**Kick-off: twin-head orchard sweeper**

We are to design a hydraulic orchard sweeper: a tractor attachment whose two rotating brushes sweep prunings out from under the trees on both sides of an alley. The buyer is a start-up that serves fruit growers. It needs its first machines working in orchards by the next pruning season, then 60 a year. It will sell at a middle price, and growers' own workshops must be able to repair it.

What it has to do:

- Fit a front three-point linkage, category 2 of ISO 730: 28 mm lower pins, 25 mm top link pin, 610 mm mast height.
- Weigh no more than 450 kg ready to work, oil included.
- Sweep out to at least 1.7 m from the tractor's centreline on each side, and fold within the 2.55 m road width.
- Let the driver move each head separately. From level it must rise at least 300 mm and drop at least 120 mm, at any reach.
- Let each head be set by hand to ground that slopes 15° either way, and keep that setting at any reach.
- Move the brush tips at 7 m/s or more with both heads running.
- Carry 70 kg more on each side than the sweeping head, for heavier heads to come. Heads are changed in the field with hand tools.
- Run from a separate pump on the tractor's power take-off, 60 l/min at 160 bar. The pump holds no oil of its own and has a 45 mm suction hose. The tractor also gives 12 V through a 30 A fuse, and there is a joystick in the cab.
- Hold both heads where they are if a hose bursts. It must be possible to stop everything from the cab and from either side of the machine.
- Stand unhitched on an 8.5° slope in any direction (ISO 4254-1).
- Work full days in dust, rain and up to 35 °C.

The designer's answer:

**Reaching under the trees, and folding again**

The reach and the road width pull against each other: 1.7 m out on each side, yet 2.55 m overall when folded. A fixed cross-boom fails the second. A sliding boom folds well, but its slides would run in dust and twigs. I choose two arms that swing about upright pins, where greased bushes do the work.

A single bar per arm would turn its head through the whole swing, 115° here, and the hand-set slope would turn with it. So each arm is a parallelogram: two equal links, 537 mm between pins, with the pins 84 mm apart. The head then stays square to the shoulder. At full spread, 80.5° from straight ahead, the rotor's centre is 1.39 m from the centreline and the tips are at 1.96 m.

The direction of the lift axis matters. Laid straight across the tractor, it would have the spread head only about 300 mm ahead of it, and 31.5° of lift would raise the head by about 205 mm. Laid fore and aft, it fails for the folded head in the same way. Turned 30° from across, it has the rotor 630 mm away folded and 745 mm spread, and the rotor's hub rises by 375 mm or more.

**Holding 70 kg at the end of an arm**

Head and payload come to about 95 kg, at most 1.0 m out from the lift axis. With links and wrist that is about 1 kNm. A 40/25 cylinder at 160 bar pulls 766 mm² × 16 MPa = 12.3 kN. Its lever is 155 mm at the lower end of travel and 190 mm at the upper, so it gives at least 1.9 kNm.

The swing cylinder is 32/20 with 250 mm stroke and runs diagonally under the links. Folding is its weak direction: 490 mm² × 16 MPa × 77 mm = 0.6 kNm, or 1.1 kN at the wrist. Pushing at full length, the 20 mm rod buckles at about 38 kN, against 14 kN at the holding valve's 175 bar.

That valve, a dual counterbalance valve, is bolted directly to each cylinder, so a burst hose leaves the arm where it is. At full spread a pad on each link meets the other link's boss with 2 mm of stroke left, so the links take the blow and not the piston.

Each link is two stacked 38.1 × 44.45 × 3 tubes. About 1 kNm on the two links' 30.3 cm³ gives 33 MPa at rest if they share it evenly. A head beside the links' line also twists them, so the room left for shocks in S355, and in the welds, has to be worked out. The pins are hardened 42CrMo4, 30 mm at the lift and 25 mm at the links. A welded keeper against a flat on each head stops the pin turning, so only the bronze bushes wear. Those press out in a farm workshop.

**The brush heads**

Each head has its own 160 cm³ orbital motor, 314 Nm at 138 bar. On 24 l/min it turns at about 140 rpm, and tips at 565 mm radius then run at 8.3 m/s. A gearbox with a smaller motor would add a housing and an oil fill for nothing.

If one brush catches, 314 Nm / 0.565 m puts 560 N on its tips, 0.48 m below the motor plate. On the bare 25 mm motor shaft that is 0.27 kNm and about 170 MPa, reversing each turn, with a keyway there as well. So the star is bolted to a hollow spindle in two taper roller bearings, and the shaft only drives it through the key.

The star is one 6.35 mm plate with five fingers bent down 45°. Under each finger, eighteen 7.9 mm polyamide rods are cast into a polyurethane root. Steel sleeves in the root take the bolts' preload, so no rod is squeezed on steel, and a brush is changed as one piece with four M8 bolts.

The head tilts from -25° to +20° in arc slots, and a row of three holes sets it the other way in steps of 17.5°. For changing heads, two grooved sleeves on the head plate hang over the wrist plate's edge, so the head is held while its four M12 bolts are out.

**Oil and current**

The pump needs oil from us. A tank sized for three minutes' flow would hold 180 l and add about 117 kg, which breaks the mass limit. I take a 60 l tank with about 45 l in it, two baffles, and a fan-blown cooler. The suction bore is 38 mm, for 0.9 m/s.

A six-section valve bank hangs under the tank's shelf. The motors take 48 l/min and the four cylinders at most 10, so everything can move at once on 60. Short steel pipes lead to a bulkhead plate that takes the hoses' pull. The motor hoses run along the outer links in guides and loop round the wrists.

Six coils at 2.5 A, the fan at 10 A and the relays make 26 A of the 30. Three latching stop buttons in series, one in the cab and one on each side of the tank's back, drop the main relay. Every spool then goes to rest and the rotors coast.

**Standing without the tractor**

The arms put the centre of gravity far forward: up to about 450 mm ahead of the stand's column, by my estimate. The skids end at 404 mm, so on these alone the machine would tip over on level ground. Longer fixed skids would leave the folded, lowered brushes only some 70 mm of room at work. Each skid therefore holds an extension tube that draws out 170 mm and locks with a spring plunger. The edge moves to 574 mm, and with the centre of gravity 621 mm high the margin is atan(126/621) = 11.5°.

**Building sixty a year**

At this number I avoid casting tools. The structure is laser-cut plate and sawn tube, welded and painted: S355 for frame and arms, S235 for the tank. Knuckles, links and wrists fit a machine, so their bores are finished after welding. The frame does not. Its pin collars and ears are finished 0.2 mm over size first and welded on a mandrel. Cylinders, motors, valves, cooler and bearings are bought.

Assembly goes from the stand up: skid extensions, frame, knuckles with lift cylinders, links and wrists, swing cylinders, heads, electrical housing, tank, valve bank, cooler, hoses. Every coil comes off with the bank in place and no line opened.

**Check against the brief**

- Linkage: met. Holes are 28.7 and 25.7 mm, mast height 610 mm.
- Mass: met by estimate as modelled, open with the changes below. My budget was 295 kg dry; the pieces add up to about 339, and oil makes 378 kg. That leaves 72 kg for lift links, break-back joints, longer skids and quick couplings.
- Reach: met with the arms level, 1.96 m with the head upright and about 1.77 m with it tilted 15° inward.
- Road width: met with conditions. Arms level and heads tilted about 3° outward give 2.30 m, with some 35 mm between the tips. Fully raised it is about 2.53 m, with almost nothing to spare: two degrees more outward use it up. With the heads at 20° outward it is missed, at 2.58 m, and with the heads upright or tilted inward the folded tips overlap. So the heads must be set to about 3° outward before folding, and the arms kept level on the road.
- Rise and drop: met at the rotor's hub, at least 375 and 160 mm with the head upright. Both are missed at the brushes' inner tips: the head tilts with the arm, so they rise by as little as 140 mm and hardly drop at all. Folded heads also touch each other when lowered below level. So each arm must be lifted on two equal links, one above the other and pointing straight ahead, which keep the head from tilting; their length, their strength against the twist of a spread arm, and what they do to the lifting force, to standing and to the 450 kg limit, have to be worked out.
- Separate movement: met, each arm has its own lift and swing valves.
- Slope setting: met, -25° to +20°, and kept at any reach while the arm's lift stays the same; raising or lowering the arm tilts the head with it.
- Tip speed: met, 8.3 m/s.
- 70 kg payload: met on lift moment with the present pivot, to be worked out again for the lift links; the arms' links under uneven load, and shocks, to be worked out and tested.
- Field head change: met with spanners, but the two motor hoses have no quick couplings, so their lines must be opened and capped. Such couplings must be added.
- Pump and 12 V supply: met, 58 l/min and 26 A at most, with a tail for the 45 mm suction hose.
- Burst hose and stops: met by layout, to be tested, except the cab's stop, which is open: the stop and start buttons there are not part of this machine. Please tell us whether your joystick has them; if not, we must supply them.
- 8.5° slope: not yet shown with the extensions out and the arms raised: about 11.5° at worst by estimate, but a centre of gravity 35 mm further ahead would miss it, so it must be weighed and tested; missed with the extensions pushed in, as the machine can then tip. So the skids must be fixed, at 574 mm or more: the new lift links set the arms further ahead, so this length and the brushes' room, only 70 mm at 574 mm, have to be worked out with them. Standing with the arms down must be tested. With 70 kg more on each head, 1.0 m ahead, the centre of gravity lies at (378 × 450 + 140 × 1000) / 518 = 599 mm, past the edge: such heads need parking feet.
- Full days in dust, rain and 35 °C: the oil's heat to be worked out against the cooler's output, sealing and cooling to be tested.
- Repair in a farm workshop: met for pins, bushes and brushes, but a new bush must be sized with a mandrel once it is pressed in, so we must supply one for each size, 25 and 30 mm.
- Next pruning season, then 60 a year: not shown; delivery times and hours per machine have to be worked out, with time for the changes and tests.
- Price: not costed, to be done before release.

There are two weak spots. The arms have no break-back: a trunk pushes an arm rearward over its holding valve until the pads meet, and then nothing gives, so the driver must swing clear. A trunk seen too late would jolt him, so each shoulder needs a break-back joint; its release force, and the brush's room ahead of the tractor's front wheels, have to be worked out. And if a head is pressed down on something solid, the lift cylinder would push with 20 kN at the full 160 bar. I estimate 210 MPa at the knuckle's weld ends at 12.3 kN, so the lift's lowering side is limited to 98 bar, by a relief in the bank and by the holding valve's setting: 12.3 kN / 1257 mm² = 9.8 MPa. Even so, pressing down must be forbidden until it is tested. The 98 bar are for the present knuckle and must be worked out again for the lift links, with the welds' fatigue. So must the raising side: its holding valve opens at 175 bar, so a jolt can bring 766 mm² × 17.5 MPa = 13.4 kN.

The model that follows doesn't have the lift links, the break-back joints, the fixed skids, the quick couplings or the parking feet yet. Whether the parking feet can wait until you order heavier heads is open until you answer. All the others must be in the machine before we release it.

design.py (build123d, millimetres) builds the pieces and their assembly, and ends with product, the parts list, where each made piece names the folder of its shop programs. Its other words: bodies: what moves as one, the first standing still; joins: how the copies of a body hold; joints: a tree, each at 0 in the pose drawn; stops: copies that meet at the end of a range; loops: pins that close a linkage; cables: drawn only; order: each copy with the way it comes from, and how far; show: about six seconds of the product at work; stands: false if it is held, hung or bolted down; mounted: what a wall, door or bench holds; part_of: the larger machine; yearly: how many are made in a year; spec: the ratings, loads, sizes and flows of such a product; drives: what moves each axis; tools: tool points with their payload. Part 1 of 4:

FILE: design.py
"""Twin-arm hydraulic orchard sweeper for a tractor's category 2 hitch."""

import math
from collections import defaultdict

from build123d import *


LIFT_POSE = {1: -0.5, -1: -1.5}
SWING_POSE = {1: 64, -1: 65}
ROTOR_POSE = {1: 199, -1: -15}
TILT_POSE = 2.7
CARRIED = 320  # the tractor holds the skids this far above the ground

# Ranges, from level and from straight ahead; the lift and the inward swing end with their cylinders' strokes
LIFT_RANGE = (-16, 31.5)
SWING_FOLDED = -35
TILT_RANGE = (-25, 20)

# Stock plate
T3, T5, T6, T8, T10, T13 = 3.04, 4.76, 6.35, 7.94, 9.53, 12.7
CLEAR = {4: 4.5, 5: 5.5, 6: 6.6, 8: 9, 10: 11, 12: 13, 16: 17}  # clearance holes
PITCH = {4: 0.7, 5: 0.8, 6: 1, 8: 1.25, 10: 1.5, 12: 1.75, 22: 1.5}
UNION_PITCH = {12: 1.5, 22: 1.5, 27: 2}  # ISO 6149 ports and their unions
SLIP, TUBE_SLIP = 0.2, 0.5  # in a cut window: round a turned piece, round a rolled tube
GASKET_T, SQUEEZED = 3, 2  # closed-cell nitrile sponge: free, and as its stop rings leave it
STOP_RING = {5: (5.3, 9), 8: (8.4, 14)}  # bore and outside, by the screw

# Stand; heights are from the underside of the skids. Tubes: width, height, wall, corner radius
SKID = (120.65, 60.325, 2.5, 6)
SKID_L, SKID_X, SKID_Y = 504, 214, -152
CROSSPIECE = (127, 50.8, 4, 8)
CROSSPIECE_L = 2 * SKID_X - SKID[0]
COLUMN = (152.4, 101.6, 4, 8)
COLUMN_L = 470
COLUMN_BOLT_X, COLUMN_BOLT_Z = 40, 325
CRUSH_TUBE_D, CRUSH_TUBE_HOLE = 23.812, 24

# Skid extensions: each lies flush in its skid at work, and is drawn out forward for parking
EXTENSION = (114.3, 53.975, 1.6, 4)
EXTENSION_L, EXTENSION_OUT = 330, 170
SHOE, SHOE_R = (100, 40), 8
NOTCH_W, NOTCH_R = 106, 10  # takes the shoe, in the skid's floor
LOCK_AT, LOCK_HOLE = 130, 8.5  # from the skid's mouth; the hole's play keeps the weight off the pin
LOCK_HOLES = (LOCK_AT, LOCK_AT + EXTENSION_OUT)  # stowed and parked, from the extension's toe
PLUNGER_D, PLUNGER_PITCH, PLUNGER_THREAD, PLUNGER_PIN, PLUNGER_TRAVEL = 12, 1.5, 20, 6, 6  # index plunger M12 x 1.5
PLUNGER_HEX, PLUNGER_KNOB = (14, 7), (25, 24)  # across and high
PLUNGER_BOSS_D, PLUNGER_SPIGOT, PLUNGER_SEAT = 19.05, 1.5, 16  # the spigot's length, and its hole in the skid
PLUNGER_BOSS_L = PLUNGER_THREAD - PLUNGER_SPIGOT

# Frame; its plates are drawn about the middle of the beam's section
BEAM = (101.6, 101.6, 4, 8)
BEAM_HALF = BEAM[0] / 2
BEAM_Y, BEAM_Z = -COLUMN[1] / 2 - T10 - BEAM_HALF, 461
HITCH_X = (283, 400, 471)  # inner faces of the three hitch plates
PEDESTAL_X = 95
REAR_BEAM = (50.8, 101.6, 4, 8)
REAR_BEAM_L = HITCH_X[0] - PEDESTAL_X - T10
HITCH_HOLE = 28.7  # ISO 730 category 2, lower link pin
HITCH_HOLES = [(180, 42), (168, -10), (153, -60)]
HITCH_TAIL = [(224, 88, 20), (174, -100, 22), (52, -100, 15), (15, -74, 15)]
HITCH_NOSE = [(-66, -80, 18), (-66, 66, 12), (38, 70, 15), (68, 85, 15)]
HITCH_BEND_R = 38.1
PEDESTAL_FRONT = -64
PEDESTAL = [(-137, 56, 10), (-137, -91, 14), (60, -91, 4), (60, -BEAM_HALF), (174, -BEAM_HALF, 6), (174, 62, 20), (196, 87, 12), (196, 161, 12),
            (174, 189, 20), (150, 334, 15), (-124, 334, 10), (PEDESTAL_FRONT, 264, 15), (PEDESTAL_FRONT, 64, 6)]
PEDESTAL_WINDOW = (14, 150, 100, 130)  # lightens the plate
TANK_BOLTS = [(76, 261), (1, 261), (-66, 299)]
COLUMN_PLATE_Z = (285, 535)
REAR_PLATE_Z = (BEAM_Z - BEAM_HALF, 640)
REAR_PLATE_Y = COLUMN[1] / 2 + 1
MAST_X, MAST_Y, MAST_Z, MAST_H = 29, REAR_PLATE_Y + T8, 440, 737
BRACE_D, BRACE_Z = 66, 698
TOP_LINK_HOLE = 25.7  # ISO 730 category 2, top link pin
MAST_HEIGHT = 610  # ISO 730 category 2, from the middle hitch hole up to the lower top link hole
TOP_LINK_HOLES = [(85, 697), (75, BEAM_Z + HITCH_HOLES[1][1] + MAST_HEIGHT - MAST_Z)]
TIE_H, TIE_Z, TIE_HOSE_X, TIE_WINDOW = 160, 766, 68, (34, 90)
COUPLING_AT, COUPLING_L = (-70, 56), 28  # on the tie

# Shoulder, about the lift axis: x along it, -y outward
SPLAY = 30
LIFT_AT = (212, -440, 466)  # in the frame turned by SPLAY
CHEEK_X = 74
CHEEK_TOP, CHEEK_BOTTOM = 72, -70
CHEEK = [(57, CHEEK_TOP, 6), (45, 123, 20), (10, 133, 4), (10, -126, 4), (42, -124, 24), (54, CHEEK_BOTTOM, 6)]
COLLAR_D, COLLAR_L = 69.85, 10
STOP_Y, STOP_H, STOP_Z = 28, 60, 89
LIFT_PIN, SWING_PIN, EYE_PIN = 30, 25, 20
PIN_PLAY, PIN_RELIEF, LEAD_IN = 0.05, 0.5, 0.5
MANDREL_PLAY = 0.2  # the frame fits no machine: its pin holes are finished first, this much over size, and welded in line on a mandrel
LIFT_BUSH = (LIFT_PIN, 38, 30, 46, 4)  # bore, outside, length, flange, flange thickness
SWING_BUSH = (SWING_PIN, 32, 25, 39, 3.5)
END_PLAY = 0.3
CIRCLIP = {20: (19, 1.2, 4, 2.6), 25: (23.9, 1.2, 4.4, 3), 30: (28.6, 1.5, 5, 3.5), 40: (37.5, 1.75, 6, 4.4)}  # DIN 471: groove, thickness, lug, back
SHIM = {9: 16, 13: 24, 20: 28, 25: 35, 30: 42, 40: 50}  # outside diameters; DIN 988 on pins and spindle
SHIM_T = 1  # each shim is picked from 0.2 to 2 to suit its weldment
FORK_ROOM = SHIM_T + END_PLAY  # each side of what turns in a welded fork
PIN_HEAD, PIN_TIP, PIN_FLATS = 5, 3, 1  # across its two flats a head is 1 wider than its pin
KEEPER, KEEPER_GAP = (10, 24), 0.3
END_BOLT, END_THREAD, END_DRILL, END_WASHER = 10, 18, (8.5, 23), (11, 34, 3)  # they carry the swing cylinder's eyes; DIN 440 washer
BUSH_GRIP = 0.05  # s7 in an H7 seat, which closes the bore: once pressed in, each bush is sized to H7 with a mandrel
EAR_GAP = 35
ROD_EYE, REAR_EYE = (-45, 185), (325, 124)
EAR_SEAT, EAR_SEAT_Y = (76, 100), 287
PIVOT_TUBE_D = 50.8
PIVOT_TUBE_L = 2 * (CHEEK_X - FORK_ROOM - LIFT_BUSH[4])
LUG_X, LUG_R = 58, 34
LUG_TOP, LUG_FOOT, LUG_TOE = 58, -92, 6  # the lugs run up and down the back plate, past both decks
RIB_TOP, RIB_TOE, RIB_HEEL = 104, 3, (12, 24)
BACK_Y, BACK_HALF, BACK_TOP = -38, 102, 109
DECK_Y = BACK_Y - T13
LINK_Z = -15.5
BOSS_D, BOSS_L = 44.45, 96
DECK_Z = BOSS_L / 2 + SWING_BUSH[4] + FORK_ROOM  # the decks' inner faces, from the middle of the links
DECK_TOP = LINK_Z + DECK_Z + T13
ANCHOR, ARM_PIN = (-71, -113), (-8, -98)
PIN_PITCH, PIN_SKEW = 84, -8
LINK_PIN = (ARM_PIN[0] + PIN_PITCH * math.cos(math.radians(PIN_SKEW)), ARM_PIN[1] + PIN_PITCH * math.sin(math.radians(PIN_SKEW)))
ANCHOR_D, STANDOFF, SWING_EYE_W = 32, 17, 22
STUD_FILLET, WRIST_BOSS = 2, (38.1, STANDOFF - SHIM_T)
SWING_EYE_Z = -DECK_Z - T13 - STANDOFF - SWING_EYE_W / 2 - END_PLAY

# Links
LINK_L = 537
LINK_TUBE = (38.1, 44.45, 3, 5)
LINK_TUBE_END = 13.5  # the coped ends stop this far from the pins
STOP_PAD = (40, 76, 2.66)  # between the links
# At full spread the parallelogram shuts: the pad on each link meets the other link's boss
SHUT_ANGLE = math.degrees(math.acos((BOSS_D / 2 + LINK_TUBE[0] / 2 + STOP_PAD[2]) / PIN_PITCH))
STOP_PAD_AT = PIN_PITCH * math.sin(math.radians(SHUT_ANGLE))
SWING_RANGE = (SWING_FOLDED, round(SPLAY + PIN_SKEW + SHUT_ANGLE, 2))
GUIDE_AT, GUIDE_Y, HOSE_Z = (130, 300), 40, 13  # hose guides

# Grommets: distance between the hoses, hole in the plate, bore, plate
GUIDE_GROMMET, LANE_GROMMET, MAST_GROMMET, SHELF_GROMMET = (2 * HOSE_Z, 29, 21, T5), (18, 22, 14, T5), (2 * HOSE_Z, 29, 21, T8), (0, 20, 7.5, T6)
LANE_X, LANE_Y, LANE_Z = 162, -145, TIE_Z  # where the swing hoses pass the tank's feet

# Cylinders: bore, rod, barrel, barrel's start and end, closed length, stroke
LIFT_CYLINDER = (40, 25, 48, 30, 236, 272, 150)
SWING_CYLINDER = (32, 20, 41, 34, 345, 407, 250)
CYLINDER_SWAY = {"Lift": [-6, 6], "Swing": [-20, 115]}
ROD_THREAD = {25: 20, 20: 16}  # x 1.5, by the rod's diameter
HOLDING_VALVE, HOLDING_VALVE_BOLTS, HOLDING_VALVE_PORTS, VALVE_PAD = (64, 26, 28), 52, 34, 8
HOLDING_VALVE_AT = {kind: (x, -sizes[2] / 2 - VALVE_PAD - HOLDING_VALVE[1] / 2) for kind, sizes, x in (("Lift", LIFT_CYLINDER, 115), ("Swing", SWING_CYLINDER, 90))}
PAYLOAD = 70  # kg on each head
TANK_BAR = 0.2  # the tank is vented; the cylinders and motors work at 160 bar

# Wrist, about the inner link's pin: x outward, z from the middle of the links
WRIST_PIN = (PIN_PITCH * math.cos(math.radians(SPLAY + PIN_SKEW)), PIN_PITCH * math.sin(math.radians(SPLAY + PIN_SKEW)))
WRIST_X, HEAD_Y = 146, -114
TOOL_HOLE = (100, HEAD_Y, 38)
HEAD_BOLTS = [(-33, 27), (33, 27), (-80, -106), (80, -106)]
HOOK = (83, 60, 34.925, 13, 30)  # y, z, outside, bore, length
HOOK_NECK = (22, 14)  # diameter and length of the groove that takes the wrist plate's edge
REST = (94, -143, 41.275, 16, 28)
TILT_AT = (229, HEAD_Y, -88.5)
TILT_CHEEK_Y, LOCK_R = 35, 84

# Head, about the tilt axis
FORK_L, FORK_HALF = 76, 64
BRACKET_X, BRACKET_H = FORK_L + T13, 147.5
PITCH_Z, PITCH_R, PITCH_STEP = -35, 83, 17.5
MOTOR_X = 185
PILOT_D, PILOT_L, MOTOR_BOLT_R, MOTOR_HOLE = 82.5, 8, 53.2, 13.5  # SAE A two-bolt face, with the long pilot of the metric motors
MOTOR_FLANGE, MOTOR_SEAT = 18, 15  # the flange, and what its spot faces leave
SHAFT_D, SHAFT_L, KEY = 25, 54, (8, 7, 32)  # DIN 6885 key
MOTOR_PORTS, MOTOR_PORT_Y = (50, 86), 72

# Bearing unit, z from the underside of the motor plate
BEARING, CUP_W, CUP_RACE = (40, 62, 15), 12, (54, 58.5)  # 32908 taper roller bearings, back to back; packed with grease
BEARING_TOP, SPACER_L, INNER_SPACER_D, BEARING_GRIP = -4, 8, 46, 0.01
BEARING_BOTTOM = BEARING_TOP - 2 * BEARING[2] - SPACER_L
CUP_SEATS = (BEARING_TOP - BEARING[2], BEARING_BOTTOM + BEARING[2])
HOUSING_D, HOUSING_L, HOUSING_FLANGE, HOUSING_FLATS, HOUSING_SPIGOT, HOUSING_SHOULDER = 76, 53, (130, 6), 86, 3, 56
SEAL = (48, 62, 8)
SPINDLE_TOP, SPINDLE_NECK, HUB_D, HUB_T, HUB_Z, HUB_PILOT, HUB_PCD = 3, (52, -55), 86, 12, -71, (42, 6), 66
SPINDLE_GROOVE = (BEARING_TOP + SHIM_T, BEARING_TOP + SHIM_T + CIRCLIP[40][1] + 0.1)
END_CAP, END_CAP_WALL, END_CAP_GRIP = (35, 8), 2, 0.25  # bore and width; its rubber is oversize as on a DIN 3760 seal
SPINDLE_RELIEF, KEYWAY_TO = (END_CAP[0], -44), 15.8

# Rotor; lengths along a finger are those of the flat spider
FINGERS, FINGER_W, FINGER_L, FINGER_BEND, FINGER_ANGLE, FINGER_R, CROTCH_R = 5, 76, 291, 181, 45, 15, 66
CLAMP_AT, CLAMP_L, CLAMP_PITCH = 248, 70, (52, 54)
BRISTLE_D, BRISTLE_PITCH, BRISTLE_ROWS, BRISTLE_FROM, BRISTLE_L = 7.938, 8.3, (4, 5, 4, 5), 200, 530  # rods in each of four nested layers
ROOT_H, ROOT_SLEEVE, ROOT_FILM = 33, (11.112, 1.3), 0.04  # the block that is cast round the rods, and its sleeves' tube, E355+C (hard drawn)

# Tank, from the bottom of its front wall; the lines run along the middle of the sheets
TANK_AT = (0, -398.5, 827.5)
TANK_H, TANK_R = 348, 4
TANK_LINE = [(0, 0), (0, 175), (125, TANK_H), (313, TANK_H), (372, 307), (372, 170), (202, 0)]
TANK_SIDE = [(281, 0), (312, 81), (312, 136), (251, TANK_H)]
TANK_GAP = 0.6  # root gap of the corner welds
TOP_Y, LID_X, LID_HOLE, LID_D, LID_BOLT = 219, 135, 140, 162, (77, 57)
SEALING_RING = {8: (8.2, 12, 1), 22: (22.2, 27, 1.5)}  # DIN 7603, copper
FILTER_Y, FILTER_D, FILTER_BOLT, FILTER_PORT, BREATHER_Y = 182, 62, 43, (54, 26), 272
PORT_D, PORT_L, PORT_PROUD, PORT_Y, PORT_S = 34.925, 16, 3, (57, 178), 40
SUCTION_D, SUCTION_BORE, SUCTION_X, SUCTION_S = 50.8, 38.1, -195, 55  # 60 l/min flow at 0.9 m/s
G_D, G_PITCH, G_L, G_FLATS = 47.803, 2.309, 15, 55  # ISO 228 G1-1/2 (1.5 inch BSPP), the thread of the suction fittings
BOSS_HALF, BOSS_THREAD, BOSS_RELIEF = 38, 18, (44.4, 4)  # the suction boss stands as far out of the tank as into it
STRAINER_D, STRAINER_L, STRAINER_NECK = 86, 106, 18
ELBOW_LEGS, ELBOW_ANGLE = (42, 32), 45
COCK_L, COCK_BALL, COCK_NECK, COCK_REACH, TAIL_L = 96, 56, 50, 150, 62
GAUGE_Y, GAUGE_S, GAUGE_PITCH, GAUGE_H, GAUGE_BOLT_L = 215, 125, 76, 9, 25
GUARD_Y, GUARD_S, GUARD_L = 304, 113, 132
BAFFLE_H, BAFFLE_HOLES = 160, [(70, 80, 90), (185, 85, 90), (282, 122, 40)]  # y, z, diameter
STOP_BOX, STOP_SCREWS, STOP_FLOOR, STOP_ENTRY = (68, 68, 53), (40, 54), 10, 16
STOP_BOX_AT, STOP_BOX_Y = (165, TANK_LINE[4][0] + T3 / 2, 245), 44  # each side on the tank's back
SHELF_Z, SHELF_HALF, SHELF_D = 172, 251, 177
GUSSET_X, BRACKET_AT = 244, 137
COOLER_AT, COOLER_LEAN = (0, -546, 1228.5), 35
COOLER = (416, 372, 95)
COOLER_BOLT = (125, 173)
MOUNT_H, COOLER_BAR = 20, (300, 25.4)
COOLER_PORT_Y, COOLER_INLET_X, COOLER_ELBOW = 140, 96, (48, 34)
FAN_D, FAN_H, FAN_RING, FAN_MOTOR, FAN_LUG_R = 366, 80, 200, (112, 58), 66

# Valve bank, from the middle of the manifold's underside
MANIFOLD = (383, 71, 75)
MANIFOLD_X, MANIFOLD_Y = 36, -129  # on the tank
MANIFOLD_GAP, MANIFOLD_TAB = 8, (96, 30)  # it hangs this far under the shelf, between two tabs
MANIFOLD_BOLTS, MANIFOLD_THREAD = [(-24, 65), (12, 65)], 16  # y and z in its ends; the rear bolt stands clear of the ports
VALVES, VALVE_PITCH, VALVE_FIRST, VALVE_W, VALVE_BODY = 6, 52, -105, 46, 64
VALVE_Y = (VALVE_BODY - MANIFOLD[1]) / 2  # flush with the manifold's front
MOTOR_VALVES = (1, 2)  # counted from 0: on and off, with a front coil only
COIL_D, COIL_L, COIL_NUT_L, CORE_D, CORE_THREAD, COIL_PLUG = 42, 44, 26, 20, 8, (28, 30)  # a rear coil comes off its core in 52 mm, and has 55 to the tank
VALVE_BOLTS = (31.75, 40.5)  # ISO 4401-03
PORT_ROWS = (18, 54)
# Steel pipes lead from the manifold's back to a bulkhead under the tank, which takes the hoses' pull
PIPES = {"Cylinder": (6.35, 0.9, 16, 80, 180), "Motor": (15.875, 1.6, 30, 75, 170), "Pressure": (19.05, 2, 30, 74, 170)}  # outside, wall, bend radius, reach, drop
FITTINGS = {"Cylinder": (12, 17, 18, 44), "Motor": (22, 27, 27, 52), "Pressure": (27, 32, 34, 56)}  # thread, across flats, ferrule, the hose end's length
REAR_ROWS, PORT_DEPTH, PIPE_START, PIPE_END = (20, 55), 12, 15, 133
NUT_L, CONE_L, BULKHEAD_SEAT, BULKHEAD_L = 17, 9, 13, 24  # a union's nut, the thread that a hose's nut takes; pipe and thread end, from the bulkhead's front
# Each line: its pipe, its port's x on the tank and row, and its x at the bulkhead. No pipe lies behind a coil: the large ones drop behind the motors' valves,
# the small ones beside the bank or between two coils. The large lower ports lie on their valves' centres, and all have 4 mm or more of wall to the valves' screws.
OUTLETS = {(-1, "motor A"): ("Motor", -37, 1, -37), (-1, "motor B"): ("Motor", -17, 0, -17), (1, "motor A"): ("Motor", 55, 1, 55), (1, "motor B"): ("Motor", 35, 0, 35), (1, "pressure"): ("Pressure", 9, 1, 9),
           **{(side, f"{axis} {line}"): ("Cylinder", x, row, end) for side, axis, x, end in ((-1, "swing", -100, -158), (-1, "lift", -135, -200), (1, "swing", 165, 165), (1, "lift", 214, 240))
              for line, row in (("A", 1), ("B", 0))}}
MANIFOLD_Z = SHELF_Z - T6 - MANIFOLD_GAP - MANIFOLD[2]
BULKHEAD_Y, BULKHEAD_STRIP, FOOT_TOE = MANIFOLD_Y + MANIFOLD[1] / 2 + PIPE_END + BULKHEAD_SEAT, 26, 11
UNDER_BULKHEAD = 716  # the height at which the large hose ends pass under it
BULKHEAD_TABS = [(-218, -140, 84), (-60, 78, 88), (147, 258, 94)]  # from, to, depth
RETURN_AT, RETURN_BORE, RETURN_NECK, RETURN_LEGS = (COOLER_INLET_X - MANIFOLD_X, 14), 19, 16, (20, 58)

# Electrical housing and boxes: z forward from the carrier plate
CASE_Z, CASE, CASE_ARCH, CASE_WALL = 625, (360, 168, 65), 11, 4
CASE_FACE = CASE[2] + SQUEEZED + T6  # the front of the mounting plate
CASE_CORNER, CASE_ROWS = 18, [(0, 8), (5, 3), (10, 3), (13, 0), (32, 0), (35, 3), (46, 3), (49, 0), (58, 0), (61, 3)]  # z, and how far the wall stands in
CASE_KNOBS, CASE_SEAT, CASE_BUSH_D = (140, 22.5), 3.5, 10
CASE_BOLTS = [(-60, -38), (60, -38), (-116, 32), (116, 32)]
FAN_GLAND, STOP_GLANDS = (-60, 18), [(150, 35), (150, -30)]
SUPPLY_AT, JOYSTICK_AT, COIL_SOCKETS = (-150, 35), (-150, -30), [(28, 18), (70, 18)]
GLANDS, SOCKETS = [FAN_GLAND, *STOP_GLANDS], [SUPPLY_AT, JOYSTICK_AT, *COIL_SOCKETS]
CASE_SPOT_FACES = {16: CASE_BOLTS, 36: GLANDS + SOCKETS}
CARRIER_WINDOW, CARRIER_WINDOW_Y = (180, 76), 26
BOX_X, BOX, BOX_CHAMFER, BOX_WALL = 84, (152, 104, 269), 16, 3
BOX_FLANGE, BOX_SCREW, BOX_PLUGS = (166, 126), (74, 55), (73, 217)
TRAY, TRAY_WINDOW, TRAY_Y, WIRE_WINDOW, WIRE_WINDOW_AT = (112, 250), (64, 180), -25.5, (80, 54), (62, 8)
BOARD, BOARD_T, BOARD_SPACER = (104, 236), 2, 8
BOARD_HOLES = [(x, y) for x in (-46, 46) for y in (-112, 38, 112)]
BOARD_PLUGS = {"left coils": (-28, 88), "right coils": (16, 88), "joystick": (0, 71), "supply": (6, 54)}
PLUG_H, COIL_PLUG_END = 14, 30

LOW = (Align.CENTER, Align.CENTER, Align.MIN)
HIGH = (Align.CENTER, Align.CENTER, Align.MAX)


def polar(r, angle):
    return r * math.cos(math.radians(angle)), r * math.sin(math.radians(angle))


def mirrored(half):
    """A whole outline from its right half."""
    return [*half, *[(-x, *rest) for x, *rest in reversed(half)]]


def outline(corners, lobes=(), blend=0):
    """A sketch through corners (x, y) or (x, y, radius), with round lobes (x, y, radius) blended in."""
    with BuildSketch() as sketch:
        turn = sum(a[0] * b[1] - a[1] * b[0] for a, b in zip(corners, [*corners[1:], corners[0]]))
        Polygon(*[tuple(c[:2]) for c in (corners if turn > 0 else corners[::-1])], align=None)
        for x, y, *radius in corners:
            if radius:
                fillet(sketch.vertices().sort_by_distance((x, y, 0))[0], radius[0])
        plain = [Vector(v) for v in sketch.vertices()]
        for x, y, radius in lobes:
            with Locations((x, y)):
                Circle(radius)
        if blend:
            crossings = [v for v in sketch.vertices() if all((Vector(v) - p).length > 0.01 for p in plain)]
            fillet([v for v in crossings if sum(e.geom_type == GeomType.LINE and e.distance_to(v) < 0.001 for e in sketch.edges()) == 1], blend)
    return sketch.sketch


def section(width, height, wall, radius):
    """The section of a rectangular tube."""
    with BuildSketch() as sketch:
        RectangleRounded(width, height, radius)
        RectangleRounded(width - 2 * wall, height - 2 * wall, radius - wall, mode=Mode.SUBTRACT)
    return sketch.sketch


def turned(*points):
    """Half the section of a round piece, as (diameter, z) or (diameter, z, fillet), to revolve about z."""
    return Plane.XZ * outline([(d / 2, *rest) for d, *rest in points])


def hexagon(across_flats, z=0):
    with BuildSketch(Plane.XY.offset(z)) as sketch:
        RegularPolygon(across_flats / 2, 6, major_radius=False)
    return sketch.sketch


def mouths(piece, d):
    """The rims of the holes of diameter d."""
    return piece.edges().filter_by(GeomType.CIRCLE).filter_by(lambda edge: edge.is_closed and abs(2 * edge.radius - d) < 0.001)


def k_factor(t, radius):
    return 0.38 if radius <= t else 0.43 if radius <= 3.01 * t else 0.5


def allowance(t, angle, radius):
    return math.radians(abs(angle)) * (radius + k_factor(t, radius) * t)


def setback(t, angle, radius):
    return (radius + t / 2) * math.tan(math.radians(abs(angle) / 2))


def bend_frame(bend):
    """A bend is (from, to, angle, radius); its flap lies to the left of the line."""
    a, b = Vector(bend[0]), Vector(bend[1])
    return Plane((a + b) / 2, x_dir=b - a, z_dir=(0, 0, 1)).location


def swung(t, bend):
    """Takes a place on the flat flap to where it lies after bending."""
    half, centre = allowance(t, *bend[2:]) / 2, math.copysign(bend[3] + t / 2, bend[2])
    return bend_frame(bend) * Pos(0, -half, centre) * Rot(bend[2], 0, 0) * Pos(0, -half, -centre) * bend_frame(bend).inverse()


def folded(blank, t, bends, chain=True):
    """A blank bent on the brake: each flap hangs on the one before, or all on the base."""
    with BuildSketch() as panels:
        add(blank)
        for bend in bends:
            with Locations(bend_frame(bend)):
                Rectangle(math.dist(*bend[:2]) + 2, allowance(t, *bend[2:]), mode=Mode.SUBTRACT)

    def panel(bend, side):
        spot = (bend_frame(bend) * Pos(0, side * allowance(t, *bend[2:]), 0)).position
        return min(panels.faces(), key=lambda face: face.distance_to(spot))

    with BuildPart() as sheet:
        extrude(panel(bends[0], -1), t / 2, both=True)
        place = Location()
        for bend in bends:
            root = place if chain else Location()
            start = root * bend_frame(bend) * Pos(0, -allowance(t, *bend[2:]) / 2, 0)
            hinge = Plane(start * Pos(0, 0, math.copysign(bend[3] + t / 2, bend[2])))
            revolve(start * Face.make_rect(math.dist(*bend[:2]), t, Plane.XZ), Axis(hinge.origin, hinge.x_dir * math.copysign(1, bend[2])), abs(bend[2]))
            place = root * swung(t, bend)
            extrude(place * panel(bend, 1), t / 2, both=True)
    return sheet.part


# ---------------------------------------------------------------- stand and frame

def make_skid():
    with BuildPart() as skid:
        extrude(section(*SKID), SKID_L / 2, both=True)
        with BuildSketch(Plane.XZ.offset(SKID[1] / 2)):
            with Locations((0, SKID_L / 2)):
                RectangleRounded(NOTCH_W, 2 * SHOE[1], NOTCH_R)
        extrude(amount=-SKID[2], mode=Mode.SUBTRACT)
        with Locations(lock_wall()):
            Hole(PLUNGER_SEAT / 2, SKID[2])
    return skid.part


def lock_wall():
    """Where the plunger's boss seats on a skid: on its left wall, so that both skids are alike."""
    return Pos(-SKID[0] / 2, 0, SKID_L / 2 - LOCK_AT) * Rot(0, -90, 0)


def make_skid_extension():  # its toe lies on z = 0
    with BuildPart() as extension:
        extrude(section(*EXTENSION), -EXTENSION_L)
        with Locations(*[Pos(-EXTENSION[0] / 2, 0, -along) * Rot(0, -90, 0) for along in LOCK_HOLES]):
            Hole(LOCK_HOLE / 2, EXTENSION[2])
    return extension.part


def make_skid_shoe():  # brings the toe down to the skid's underside, and stops the extension flush
    with BuildPart() as shoe:
        with BuildSketch():
            RectangleRounded(*SHOE, SHOE_R)
        extrude(amount=T5 / 2, both=True)
    return shoe.part


def make_plunger_boss():  # tapped M12 x 1.5
    spigot = PLUNGER_SEAT - SLIP
    with BuildPart() as boss:
        revolve(turned((PLUNGER_D, -PLUNGER_SPIGOT), (spigot, -PLUNGER_SPIGOT), (spigot, 0), (PLUNGER_BOSS_D, 0), (PLUNGER_BOSS_D, PLUNGER_BOSS_L - LEAD_IN),
                       (PLUNGER_BOSS_D - 2 * LEAD_IN, PLUNGER_BOSS_L), (PLUNGER_D, PLUNGER_BOSS_L)))
    return boss.part


def make_crosspiece():
    with BuildPart() as crosspiece:
        extrude(section(*CROSSPIECE), CROSSPIECE_L / 2, both=True)
        with Locations(Plane.XZ):
            Cylinder(4, CROSSPIECE[1] + 2, mode=Mode.SUBTRACT)  # drains it and the column
    return crosspiece.part


def make_column():
    with BuildPart() as column:
        extrude(section(*COLUMN), COLUMN_L)
        with Locations(Plane.XZ):
            with Locations(*[(x, COLUMN_BOLT_Z - SKID[1]) for x in (-COLUMN_BOLT_X, COLUMN_BOLT_X)]):
                Hole(CRUSH_TUBE_HOLE / 2)
    return column.part


def make_crush_tube():  # keeps the bolts from squashing the column
    with BuildPart() as tube:
        Cylinder(CRUSH_TUBE_D / 2, COLUMN[1])
        Hole(CLEAR[16] / 2)
    return tube.part


def make_beam():
    with BuildPart() as beam:
        extrude(section(*BEAM), HITCH_X[2], both=True)
        with Locations(Plane.XZ.offset(BEAM_HALF) * Pos(0, HITCH_X[0] / 2)):
            Hole(4, 2 * BEAM[2])  # vent
    return beam.part


def make_rear_beam():
    with BuildPart() as beam:
        extrude(section(*REAR_BEAM), REAR_BEAM_L / 2, both=True)
        with Locations(Plane.XZ.offset(REAR_BEAM[1] / 2)):
            Hole(4, 2 * REAR_BEAM[2])  # vent
    return beam.part


def beam_window():
    """The beam lies on the bottom of its windows."""
    with BuildSketch() as sketch:
        with Locations((0, TUBE_SLIP)):
            RectangleRounded(BEAM[0] + 2 * TUBE_SLIP, BEAM[1] + 2 * TUBE_SLIP, BEAM[3])
    return sketch.sketch


def make_pedestal_plate():
    with BuildPart() as plate:
        extrude(outline(PEDESTAL), T10 / 2, both=True)
        with BuildSketch():
            add(beam_window())
            with Locations(PEDESTAL_WINDOW[:2]):
                RectangleRounded(*PEDESTAL_WINDOW[2:], 20)
        extrude(amount=T13, both=True, mode=Mode.SUBTRACT)
        with Locations(*TANK_BOLTS, (177, 99), (177, 150), (-102, 36), (-102, -48)):
            Hole(CLEAR[12] / 2)
    return plate.part


def make_column_plate():
    with BuildPart() as plate:
        extrude(outline(mirrored([(PEDESTAL_X, COLUMN_PLATE_Z[0] - COLUMN_BOLT_Z, 10), (PEDESTAL_X, COLUMN_PLATE_Z[1] - COLUMN_BOLT_Z)])), T10 / 2, both=True)
        with GridLocations(2 * COLUMN_BOLT_X, 0, 2, 1):
            Hole(CLEAR[16] / 2)
    return plate.part


def make_column_rib():
    with BuildPart() as rib:
        extrude(outline([(0, 0), (-75, 0), (-75, -10), (-22, -42, 40), (-10, -88), (0, -88)]), T10 / 2, both=True)
    return rib.part


def make_rear_plate():  # closes the sleeve round the column
    with BuildPart() as plate:
        Box(2 * PEDESTAL_X, REAR_PLATE_Z[1] - REAR_PLATE_Z[0], T8)
    return plate.part


def make_mast_plate():
    with BuildPart() as plate:
        extrude(outline([(0, 0), (48, 0, 15), (98, 220, 60), (125, MAST_H, 24), (41, MAST_H, 34), (0, 560, 60)]), T8 / 2, both=True)
        with Locations(*TOP_LINK_HOLES):
            Hole(TOP_LINK_HOLE / 2)
    return plate.part


def make_mast_tie():  # its wings carry the motor hoses and the pressure coupling, outside the mast
    with BuildPart() as tie:
        with BuildSketch():
            RectangleRounded(2 * PEDESTAL_X - 4, TIE_H, 12)
            RectangleRounded(*TIE_WINDOW, 10, mode=Mode.SUBTRACT)
            with GridLocations(2 * TIE_HOSE_X, 0, 2, 1):
                SlotCenterToCenter(*MAST_GROMMET[:2], rotation=90, mode=Mode.SUBTRACT)
            with Locations(COUPLING_AT):
                Circle(FITTINGS["Pressure"][0] / 2 + 0.25, mode=Mode.SUBTRACT)
        extrude(amount=T8 / 2, both=True)
    return tie.part


def make_mast_brace():  # leads the top link's pull from the mast tie into the pedestal plates
    with BuildPart() as brace:
        extrude(outline(mirrored([(PEDESTAL_X, 0), (PEDESTAL_X, 12 - BRACE_D), (PEDESTAL_X - 12, -BRACE_D)])), T8 / 2, both=True)
    return brace.part


def make_outer_hitch_plate():
    with BuildPart() as plate:
        extrude(outline(HITCH_TAIL + HITCH_NOSE), T13 / 2, both=True)
        with Locations(*HITCH_HOLES):
            Hole(HITCH_HOLE / 2)
        with Locations((74, -72)):
            Hole(CLEAR[12] / 2)  # for the linch pin's chain
    return plate.part


def make_middle_hitch_plate():
    with BuildPart() as plate:
        add(make_outer_hitch_plate())
        extrude(beam_window(), T13, both=True, mode=Mode.SUBTRACT)
    return plate.part


def shoulder_blank(side):
    """The inner hitch plate, which runs on forward and is bent outward as the inner cheek: blank and bend."""
    x, across = HITCH_X[0] + T13 / 2, LIFT_AT[0] - CHEEK_X - T13 / 2
    cos, sin = polar(1, SPLAY)
    crease = (across - x * cos) / sin
    line = crease - BEAM_Y + setback(T13, SPLAY, HITCH_BEND_R) - allowance(T13, SPLAY, HITCH_BEND_R) / 2
    pivot = line - allowance(T13, SPLAY, HITCH_BEND_R) / 2 + setback(T13, SPLAY, HITCH_BEND_R) - (crease * cos - x * sin - LIFT_AT[1])
    rise, half = LIFT_AT[2] - BEAM_Z, BEAM_HALF + TUBE_SLIP
    cheek = [(pivot + y, rise + z, r) for y, z, r in CHEEK]
    seat = [(20, half), (-half, half, BEAM[3]), (-half, -BEAM_HALF, BEAM[3]), (half, -BEAM_HALF, BEAM[3]), (half, BEAM_HALF), (135, BEAM_HALF, 6), (150, 88, 10)]
    with BuildSketch() as blank:
        add(outline([*HITCH_TAIL, (-70, rise + CHEEK_BOTTOM), *cheek[::-1], (-50, rise + CHEEK_TOP, 30), (20, half + 8), *seat], [(pivot, rise, COLLAR_D / 2 + 1)]))
        with Locations(*HITCH_HOLES):
            Circle(HITCH_HOLE / 2, mode=Mode.SUBTRACT)
        with Locations((pivot, rise)):
            Circle(LIFT_PIN / 2 + 0.5, mode=Mode.SUBTRACT)
    return blank.sketch, T13, [((line, rise + CHEEK_BOTTOM), (line, rise + CHEEK_TOP), side * SPLAY, HITCH_BEND_R)]


def make_right_shoulder_plate():
    with BuildPart() as plate:
        add(folded(*shoulder_blank(1)))
    return plate.part


def make_left_shoulder_plate():
    with BuildPart() as plate:
        add(folded(*shoulder_blank(-1)))
    return plate.part


def make_outer_cheek():
    cos, sin = polar(1, SPLAY)
    front = (BEAM_Y - BEAM_HALF - (LIFT_AT[0] + CHEEK_X + T13) * sin) / cos - LIFT_AT[1]  # where it meets the beam
    low, high = (BEAM_Z - LIFT_AT[2] + way * (BEAM_HALF + TUBE_SLIP) for way in (-1, 1))
    jaws = [(front + 22, CHEEK_BOTTOM, 4), (front + 22, low), (front, low), (front, high), (front + 22, high), (front + 22, CHEEK_TOP, 8)]
    with BuildPart() as cheek:
        extrude(outline(CHEEK + jaws, [(0, 0, COLLAR_D / 2 + 1)]), T13 / 2, both=True)
        Hole(LIFT_PIN / 2 + 0.5)
    return cheek.part


def make_stop_plate():
    """Ties the cheeks, and catches the knuckle if its cylinder is unpinned."""
    with BuildPart() as plate:
        Box(2 * CHEEK_X, STOP_H, T13)
        Hole(CLEAR[12] / 2)
    return plate.part


def make_pivot_collar():
    bore = LIFT_PIN + MANDREL_PLAY
    with BuildPart() as collar:
        revolve(turned((bore, 0), (COLLAR_D, 0), (COLLAR_D, COLLAR_L - 1), (COLLAR_D - 2, COLLAR_L), (bore + 2 * LEAD_IN, COLLAR_L), (bore, COLLAR_L - LEAD_IN)))
    return collar.part


def make_ear_seat():  # carries both cylinder ears over beam, rear beam and shoulder plate
    with BuildPart() as seat:
        with BuildSketch():
            RectangleRounded(*EAR_SEAT, 6)
        extrude(amount=T13 / 2, both=True)
    return seat.part


def make_cylinder_ear():
    drop = LIFT_AT[2] + REAR_EYE[1] - BEAM_Z - BEAM_HALF - T13
    with BuildPart() as ear:
        extrude(outline([(-80, -drop), (4, -drop), (24, -20, 30), (24, 24, 23), (-24, 24, 23), (-26, -36, 30), (-80, 10 - drop, 4)]), T13 / 2, both=True)
        Hole((EYE_PIN + MANDREL_PLAY) / 2)
        chamfer(mouths(ear, EYE_PIN + MANDREL_PLAY), LEAD_IN)
    return ear.part


def make_carrier_plate():
    with BuildPart() as plate:
        with BuildSketch():
            RectangleRounded(256, CASE[1] - 8, 10)
            with Locations((0, CARRIER_WINDOW_Y)):
                RectangleRounded(*CARRIER_WINDOW, 12, mode=Mode.SUBTRACT)
        extrude(amount=T6 / 2, both=True)
        with Locations(*CASE_BOLTS):
            Hole(3)  # M6
    return plate.part


# ---------------------------------------------------------------- knuckle, links and pins

def make_knuckle_back():
    with BuildPart() as plate:
        extrude(outline(mirrored([(42, -156, 10), (BACK_HALF, -104, 10), (BACK_HALF, DECK_TOP + 4, 6), (EAR_GAP / 2 + T13 + 4, BACK_TOP, 4)])), T13 / 2, both=True)
    return plate.part


def make_knuckle_deck():
    edge = [(-BACK_HALF, DECK_Y), (-BACK_HALF, -144, 30), (-48, -144, 20), (-36, -127, 8), (-8, -137, 34), (33, -118, 20), (52, -143, 24), (108, -143, 30), (108, -88, 30), (BACK_HALF, DECK_Y)]
    with BuildPart() as deck:
        extrude(outline(edge), T13 / 2, both=True)
        with Locations(ARM_PIN, LINK_PIN):
            Hole(SWING_PIN / 2)
        with Locations(ANCHOR):
            Hole(ANCHOR_D / 2)
        chamfer(mouths(deck, SWING_PIN), LEAD_IN)
    return deck.part


def make_knuckle_ear():
    edge = [(DECK_Y, DECK_TOP), (-80, DECK_TOP), (-90, 125, 120), (-68, 213, 29), (-8, 213, 24), (-20, 160, 25), (-41, 136, 15), (-41, BACK_TOP), (DECK_Y, BACK_TOP)]
    with BuildPart() as ear:
        extrude(outline(edge), T13 / 2, both=True)
        with Locations(ROD_EYE):
            Hole(EYE_PIN / 2)
        chamfer(mouths(ear, EYE_PIN), LEAD_IN)
    return ear.part


def make_pivot_lug():
    """Backs the knuckle's plate from above the upper deck to below the lower one, so the lift moment stays in the planes of lugs, decks and ears."""
    nose, toe = LUG_R + 4, BACK_Y + LUG_TOE
    with BuildPart() as lug:
        extrude(outline([(BACK_Y, LUG_FOOT), (toe, LUG_FOOT), (nose, -LUG_R / 2, LUG_R), (nose, LUG_R / 2, LUG_R), (toe, LUG_TOP), (BACK_Y, LUG_TOP)]), T13 / 2, both=True)
        Hole(PIVOT_TUBE_D / 2 + SLIP)
    return lug.part


def make_knuckle_rib():  # carries an ear's line on behind the back plate, down to the pivot tube
    """With the lugs, the ribs keep the plate at 80 MPa, and the weld ends under 210, at the cylinder's full 12.3 kN. They clear the stop plate when the arm is raised."""
    with BuildPart() as rib:
        extrude(outline([(BACK_Y, -RIB_HEEL[1] / 2), (0, -RIB_HEEL[1] / 2), RIB_HEEL, (BACK_Y + RIB_TOE, RIB_TOP), (BACK_Y, RIB_TOP)]), T6 / 2, both=True)
        Hole(PIVOT_TUBE_D / 2 + SLIP)
    return rib.part


def bush_tube(outside, length, bore):
    """A tube for two flanged bushes, with a lead-in at each end."""
    end = length / 2
    return turned((bore + 1.5, -end), (outside, -end), (outside, end), (bore + 1.5, end), (bore, end - 0.75), (bore, 0.75 - end))


def make_pivot_tube():
    with BuildPart() as tube:
        revolve(bush_tube(PIVOT_TUBE_D, PIVOT_TUBE_L, LIFT_BUSH[1]))
        with Locations(Plane.YZ.offset(PIVOT_TUBE_D / 2)):
            Hole(3, 10)  # M6, for the grease nipple
    return tube.part


def make_link_boss():
    with BuildPart() as boss:
        revolve(bush_tube(BOSS_D, BOSS_L, SWING_BUSH[1]))
        with Locations(Plane.YZ.offset(BOSS_D / 2)):
            Hole(3, 10)  # M6, for the grease nipple
    return boss.part


def make_link_tube():
    with BuildPart() as tube:
        extrude(Plane.YZ * section(*LINK_TUBE), LINK_L / 2 - LINK_TUBE_END, both=True)
        with GridLocations(LINK_L, 0, 2, 1):
            Hole(BOSS_D / 2)  # coped to the bosses
    return tube.part


def make_stop_pad():
    with BuildPart() as pad:
        with BuildSketch():
            RectangleRounded(*STOP_PAD[:2], 4)
        extrude(amount=STOP_PAD[2] / 2, both=True)
    return pad.part


def make_hose_guide():
    with BuildPart() as guide:
        extrude(outline([(LINK_TUBE[0] / 2 - GUIDE_Y, -35), (21, -35, 20), (21, 35, 20), (LINK_TUBE[0] / 2 - GUIDE_Y, 35)]), T5 / 2, both=True)
        with BuildSketch():
            SlotCenterToCenter(*GUIDE_GROMMET[:2], rotation=90)
        extrude(amount=T5, both=True, mode=Mode.SUBTRACT)
    return guide.part


def pin_end(d, grip):
    """A pin's journal from its shoulder on: room for grip and shim, the circlip's groove, and a lead-in."""
    groove, thick = CIRCLIP[d][:2]
    a = grip + SHIM_T + 0.2
    b, d = a + thick + 0.1, d - PIN_PLAY
    return [(d, 0), (d, a), (groove, a), (groove, b), (d, b), (d, b + PIN_TIP - 1), (d - 2, b + PIN_TIP), (0, b + PIN_TIP)]


def tapped_end(root, tip):
    """A journal for an eye of the swing cylinder: a lead-in, and the end bolt's hole."""
    d, (core, depth) = SWING_PIN - PIN_PLAY, END_DRILL
    return [(d, root), (d, tip - 1), (d - 2, tip), (END_BOLT, tip), (END_BOLT, tip - END_THREAD), (core, tip - END_THREAD), (core, tip - depth), (0, tip - depth - 0.3 * core)]


def headed(d, end):
    """A pin with a round groove under its head, in which the grinding wheel runs out, and two flats for its keeper."""
    with BuildPart() as pin:
        with BuildSketch(Plane.XZ):
            add(outline([(size / 2, z) for size, z in [(0, -PIN_HEAD), (d + 7, -PIN_HEAD), (d + 9, 1 - PIN_HEAD), (d + 9, 0), *end]]))
            with Locations((end[0][0] / 2, PIN_RELIEF)):
                Circle(PIN_RELIEF, mode=Mode.SUBTRACT)
        revolve(axis=Axis.Z)
        with GridLocations(d + PIN_FLATS + 10, 0, 2, 1):
            Box(10, 2 * d, 2 * PIN_HEAD, mode=Mode.SUBTRACT)
    return pin.part

LIFT_GRIP, SWING_GRIP, EYE_GRIP, STUD_GRIP = 2 * (CHEEK_X + T13 + COLLAR_L), 2 * (DECK_Z + T13), EAR_GAP + 2 * T13, SWING_EYE_W + 2 * END_PLAY
WRIST_GRIP = SWING_GRIP + STANDOFF + STUD_GRIP


def make_lift_pin():
    return headed(LIFT_PIN, pin_end(LIFT_PIN, LIFT_GRIP))


def make_swing_pin():
    return headed(SWING_PIN, pin_end(SWING_PIN, SWING_GRIP))


def make_eye_pin():
    return headed(EYE_PIN, pin_end(EYE_PIN, EYE_GRIP))


def make_wrist_pin():
    """A swing pin that runs on, without a step, through the wrist's boss and the cylinder's rod eye."""
    return headed(SWING_PIN, tapped_end(0, WRIST_GRIP))


def make_pin_keeper():  # stands against a flat of the pin's head, so that only the bushes wear
    with BuildPart() as keeper:
        Box(*KEEPER, T5)
    return keeper.part


def make_anchor_stud():
    """The holding valve lets the cylinder bear 14.1 kN at most, which give 190 MPa in the fillet; at full spread the links' pads take the rest."""
    root, *journal = tapped_end(STANDOFF, STANDOFF + STUD_GRIP)
    with BuildPart() as stud:
        revolve(turned((0, -T13), (ANCHOR_D - 2, -T13), (ANCHOR_D - 0.4, 0.8 - T13), (ANCHOR_D - 0.4, 0), (ANCHOR_D + 5, 0), (ANCHOR_D + 5, STANDOFF), (*root, STUD_FILLET), *journal))
    return stud.part


# ---------------------------------------------------------------- wrist and head

WRIST_LOBES = [(-44, 0, 36), (-6, 43, 28), (38, 35, 22), (60, 70, 24), (116, 70, 36)]


def make_wrist_top():
    end = WRIST_X + T13
    edge = [*WRIST_LOBES, (118, HEAD_Y + 62, 12), (end, HEAD_Y + 60), (end, HEAD_Y - 60), (116, HEAD_Y - 64, 8), (112, -214, 6), (20, -209, 6)]
    with BuildPart() as deck:
        extrude(outline(edge), T13 / 2, both=True)
        with Locations((0, 0), WRIST_PIN):
            Hole(SWING_PIN / 2)
        with Locations(TOOL_HOLE[:2]):
            Hole(TOOL_HOLE[2] / 2)
        chamfer(mouths(deck, SWING_PIN), LEAD_IN)
    return deck.part


def make_wrist_bottom():
    edge = [*WRIST_LOBES, (112, -20, 15), (WRIST_X, -24), (WRIST_X, -184), (36, -182, 6), (-1, -150, 6)]
    with BuildPart() as deck:
        extrude(outline(edge), T13 / 2, both=True)
        with Locations((0, 0), WRIST_PIN):
            Hole(SWING_PIN / 2)
        with Locations(TOOL_HOLE[:2]):
            Hole(TOOL_HOLE[2] / 2)
        with Locations((19, -130)):
            Hole(CLEAR[12] / 2)
        chamfer(mouths(deck, SWING_PIN), LEAD_IN)
    return deck.part


def make_wrist_boss():  # bears the wrist pin right down to the cylinder's eye
    outside, length = WRIST_BOSS
    with BuildPart() as boss:
        revolve(turned((SWING_PIN, 0), (outside, 0), (outside, length - 1), (outside - 2, length), (SWING_PIN + 2 * LEAD_IN, length), (SWING_PIN, length - LEAD_IN)))
    return boss.part


def make_wrist_plate():
    shoulder = HOOK[1] - HOOK_NECK[0] / 2
    half = [(62, -152, 15), (76, -170, 15), (121, -170, 25), (121, -126, 15), (110, -110, 15), (110, 28, 10), (94, shoulder, 6), (60, shoulder), (60, DECK_Z)]
    with BuildPart() as plate:
        extrude(outline(mirrored(half)), T13 / 2, both=True)
        with Locations(*HEAD_BOLTS):
            Hole(CLEAR[12] / 2)
        with Locations(*mirrored([REST[:2]])):
            Hole(REST[3] / 2)
    return plate.part


def make_rest_sleeve():
    with BuildPart() as sleeve:
        revolve(turned((REST[3], 0), (REST[2], 0), (REST[2], REST[4] - 1), (REST[2] - 2, REST[4]), (REST[3], REST[4])))
    return sleeve.part


def make_hook_sleeve():
    """Its neck lies on the wrist plate and its collar catches behind it, so an unbolted head hangs. It is welded over its upper half."""
    (outside, bore, length), (neck, groove) = HOOK[2:], HOOK_NECK
    with BuildPart() as sleeve:
        revolve(turned((bore, 0), (neck, 0), (neck, groove), (outside - 2, groove), (outside, groove + 1), (outside, length - 1), (outside - 2, length), (bore, length)))
    return sleeve.part


def make_head_plate():
    foot = REST[1] + REST[2] / 2
    with BuildPart() as plate:
        extrude(outline(mirrored([(56, -160, 8), (60, foot, 6), (104, foot, 6), (104, 84, 8)]), [(0, 81, 27)], 6), T10 / 2, both=True)
        with Locations((0, 81), (0, 20)):
            Hole(16)  # lifting eye, and the seat of other heads
        with Locations(*HEAD_BOLTS[2:], *mirrored([HOOK[:2]])):
            Hole(CLEAR[12] / 2)
        with BuildSketch():
            with Locations(*[(y, z + 9) for y, z in HEAD_BOLTS[:2]]):
                SlotCenterToCenter(20, CLEAR[12], rotation=90)
        extrude(amount=T10, both=True, mode=Mode.SUBTRACT)
    return plate.part


def make_tilt_cheek():
    root = WRIST_X + T13 + T10 - TILT_AT[0]
    with BuildPart() as cheek:
        extrude(outline([(root, 48), (root, -72), (-48, -94, 20), (0, -104, 80), (50, -92, 19), (16, 15, 18)]), T6 / 2, both=True)
        Hole(CLEAR[12] / 2)
        with BuildSketch():
            with BuildLine(mode=Mode.PRIVATE) as way:
                CenterArc((0, 0), LOCK_R, TILT_RANGE[0] - 90, TILT_RANGE[1] - TILT_RANGE[0])
            SlotArc(way.edges()[0], CLEAR[12])
        extrude(amount=T6, both=True, mode=Mode.SUBTRACT)
    return cheek.part


def make_fork_side():
    with BuildPart() as side:
        extrude(outline([(-16, 18, 14), (-16, -96, 12), (FORK_L, -136), (FORK_L, -4)]), T6 / 2, both=True)
        with Locations((0, 0), (0, -LOCK_R)):
            Hole(CLEAR[12] / 2)
    return side.part


def make_fork_end():
    with BuildPart() as end:
        extrude(outline(mirrored([(FORK_HALF, -143, 6), (FORK_HALF, 0, 14)])), T13 / 2, both=True)
        with Locations((0, PITCH_Z), (0, PITCH_Z - PITCH_R)):
            Hole(CLEAR[10] / 2)
    return end.part


def make_bracket_upright():
    with BuildPart() as upright:
        extrude(outline(mirrored([(FORK_HALF, -BRACKET_H), (FORK_HALF, 0, 14)])), T13 / 2, both=True)
        with Locations((0, PITCH_Z)):
            Hole(5)  # M10
            with PolarLocations(PITCH_R, 3, -90 - PITCH_STEP, 2 * PITCH_STEP, endpoint=True):
                Hole(5)
    return upright.part


def make_motor_plate():
    root = BRACKET_X - MOTOR_X
    with BuildPart() as plate:
        extrude(outline([(root, -FORK_HALF), (83, -FORK_HALF, FORK_HALF - 1), (83, FORK_HALF, FORK_HALF - 1), (root, FORK_HALF)]), T13 / 2, both=True)
        Hole(PILOT_D / 2 + 0.025)
        with GridLocations(2 * MOTOR_BOLT_R, 0, 2, 1):
            Hole(CLEAR[12] / 2)
    return plate.part


def make_bearing_housing():
    flange, thick = HOUSING_FLANGE
    bore, (upper, lower) = BEARING[1] - BEARING_GRIP, CUP_SEATS
    with BuildPart() as housing:
        revolve(turned((bore + 1, HOUSING_SPIGOT), (PILOT_D - 1, HOUSING_SPIGOT), (PILOT_D, HOUSING_SPIGOT - 0.5), (PILOT_D, 0), (flange, 0), (flange, -thick), (HOUSING_D, -thick),
                       (HOUSING_D, 1 - HOUSING_L), (HOUSING_D - 2, -HOUSING_L), (bore + 1, -HOUSING_L), (bore, 1 - HOUSING_L), (bore, lower), (HOUSING_SHOULDER, lower),
                       (HOUSING_SHOULDER, upper), (bore, upper), (bore, HOUSING_SPIGOT - 1)))
        Box(2 * flange, HOUSING_FLATS, 3 * HOUSING_L, mode=Mode.INTERSECT)
        with GridLocations(2 * MOTOR_BOLT_R, 0, 2, 1):
            Hole(CLEAR[12] / 2)
    return housing.part


def make_spindle():
    seat, groove, (low, high) = BEARING[0] + BEARING_GRIP, CIRCLIP[40][0], SPINDLE_GROOVE
    neck, pilot, end = SPINDLE_NECK, HUB_PILOT[0] - 0.3, HUB_Z - HUB_PILOT[1]
    with BuildPart() as spindle:
        revolve(turned((SHAFT_D + 1, SPINDLE_TOP), (seat - 2, SPINDLE_TOP), (seat, SPINDLE_TOP - 1), (seat, high), (groove, high), (groove, low),
                       (seat, low), (seat, BEARING_BOTTOM), (SEAL[0] - 1.5, BEARING_BOTTOM), (SEAL[0], BEARING_BOTTOM - 2), (SEAL[0], neck[1]), (neck[0], neck[1]), (neck[0], HUB_Z + HUB_T),
                       (HUB_D, HUB_Z + HUB_T), (HUB_D, HUB_Z), (pilot, HUB_Z), (pilot, end + 1), (pilot - 2, end), (SPINDLE_RELIEF[0] + 2 * LEAD_IN, end),
                       (SPINDLE_RELIEF[0], end + LEAD_IN), SPINDLE_RELIEF, (SHAFT_D + 0.02, SPINDLE_RELIEF[1]), (SHAFT_D + 0.02, SPINDLE_TOP - 0.5)))
        with Locations((0, 0, SPINDLE_RELIEF[1])):
            Box(KEYWAY_TO, KEY[0], 2 * SHAFT_L, align=(Align.MIN, Align.CENTER, Align.MIN), mode=Mode.SUBTRACT)
        with Locations((0, 0, HUB_Z + HUB_T)):
            with PolarLocations(HUB_PCD / 2, FINGERS):
                Cylinder(5, HUB_T, align=HIGH, mode=Mode.SUBTRACT)  # M10
    return spindle.part


def make_inner_spacer():  # faced to leave the bearings 0.02 to 0.05 of end play
    with BuildPart() as spacer:
        Cylinder(INNER_SPACER_D / 2, SPACER_L, align=LOW)
        Hole(BEARING[0] / 2 + 0.1)
    return spacer.part


def spider_blank():
    with BuildSketch() as blank:
        with PolarLocations(0, FINGERS):
            Rectangle(FINGER_L, FINGER_W, align=(Align.MIN, Align.CENTER))
        fillet([v for v in blank.vertices() if Vector(v).length < FINGER_BEND], CROTCH_R)
        fillet([v for v in blank.vertices() if Vector(v).length > FINGER_L], 6)
        Circle(HUB_PILOT[0] / 2, mode=Mode.SUBTRACT)
        with PolarLocations(HUB_PCD / 2, FINGERS):
            Circle(CLEAR[10] / 2, mode=Mode.SUBTRACT)
        with PolarLocations(CLAMP_AT, FINGERS):
            with GridLocations(*CLAMP_PITCH, 2, 2):
                Circle(CLEAR[8] / 2, mode=Mode.SUBTRACT)
    return blank.sketch, T6, [finger_bend(i) for i in range(FINGERS)]


def finger_bend(i):
    ends = [Vector(FINGER_BEND, way * FINGER_W / 2).rotate(Axis.Z, i * 360 / FINGERS) for way in (1, -1)]
    return (*[(end.X, end.Y) for end in ends], -FINGER_ANGLE, FINGER_R)


def make_spider():
    with BuildPart() as spider:
        add(folded(*spider_blank(), chain=False))
    return spider.part


def make_bristle():
    with BuildPart() as bristle:
        Cylinder(BRISTLE_D / 2, BRISTLE_L, align=LOW)
    return bristle.part


def bristle_spots():
    """Across the brush, and from the middle of its root's height."""
    rise = BRISTLE_PITCH * math.sin(math.radians(60))
    return [((n - (count - 1) / 2) * BRISTLE_PITCH, (layer - (len(BRISTLE_ROWS) - 1) / 2) * rise) for layer, count in enumerate(BRISTLE_ROWS) for n in range(count)]


def make_brush_root():  # polyurethane, poured round rods and sleeves in an open form; it holds each rod all round, and keeps it off the steel
    with BuildPart() as root:
        with BuildSketch():
            RectangleRounded(CLAMP_L, CLAMP_L, 6)
        extrude(amount=ROOT_H / 2, both=True)
        with GridLocations(*CLAMP_PITCH, 2, 2):
            Hole((ROOT_SLEEVE[0] + ROOT_FILM) / 2)
        with Locations(Plane.YZ):
            with Locations(*bristle_spots()):
                Hole((BRISTLE_D + ROOT_FILM) / 2)
    return root.part


def make_root_sleeve():  # the bolts tighten on it and not on the rods, and their threads lie inside it
    outside, wall = ROOT_SLEEVE
    with BuildPart() as sleeve:
        Cylinder(outside / 2, ROOT_H)
        Hole(outside / 2 - wall)
    return sleeve.part


def make_brush_clamp():
    with BuildPart() as clamp:
        with BuildSketch():
            RectangleRounded(CLAMP_L, FINGER_W - 2, 6)
        extrude(amount=T3 / 2, both=True)
        with GridLocations(*CLAMP_PITCH, 2, 2):
            Hole(CLEAR[8] / 2)
    return clamp.part


# ---------------------------------------------------------------- tank

def at_height(line, z):
    """The first coordinate of a rising line at height z."""
    a, b = next(((a, b) for a, b in zip(line, line[1:]) if z <= b[1]), line[-2:])
    return a[0] + (b[0] - a[0]) * (z - a[1]) / (b[1] - a[1])


def inset(corners, by):
    """A clockwise outline moved inward."""
    points, moved = [Vector(c) for c in corners], []
    for before, here, after in zip([points[-1], *points], points, [*points[1:], points[0]]):
        u, v = (here - before).normalized(), (after - here).normalized()
        p = here + Vector(u.Y + v.Y, -u.X - v.X) * (by / (1 + u.dot(v)))
        moved.append((p.X, p.Y))
    return moved


def developed(line, levels):
    """A bent line laid flat: stations (s, height) at its ends, bends and the given heights; bends (s, height, angle); and where each stretch would start."""
    stations, bends, starts, s = [(0, line[0][1])], [], [], 0
    for i, (a, b) in enumerate(zip(line, line[1:])):
        length = math.dist(a, b)
        starts.append(s)
        stations += sorted((s + length * (z - a[1]) / (b[1] - a[1]), z) for z in levels if min(a[1], b[1]) + 4 < z < max(a[1], b[1]) - 4)
        s += length
        if i + 2 < len(line):
            angle = (Vector(b) - Vector(a)).get_angle(Vector(line[i + 2]) - Vector(b))
            back, arc = setback(T3, angle, TANK_R), allowance(T3, angle, TANK_R)
            stations += [(s - back, b[1]), (s - back + arc, b[1])]
            bends.append((s - back + arc / 2, b[1], angle))
            s += arc - 2 * back
    return [*stations, (s, line[-1][1])], bends, starts


TANK_SEAM = tuple((a + b) / 2 for a, b in zip(*TANK_LINE[3:5]))
FRONT_LINE = [(0, -T3 / 2), *TANK_LINE[1:4], TANK_SEAM]
BACK_LINE = [TANK_SEAM, *TANK_LINE[4:], (T3 / 2, 0)]
SIDE_ROOM = inset(TANK_LINE, T3 / 2 + TANK_GAP)
SIDE_LINE = [(at_height(TANK_SIDE, z), z) for z in (SIDE_ROOM[0][1], TANK_SIDE[1][1], TANK_SIDE[2][1], SIDE_ROOM[2][1])]
TANK_OUTSIDE = inset(TANK_LINE, -T3 / 2)
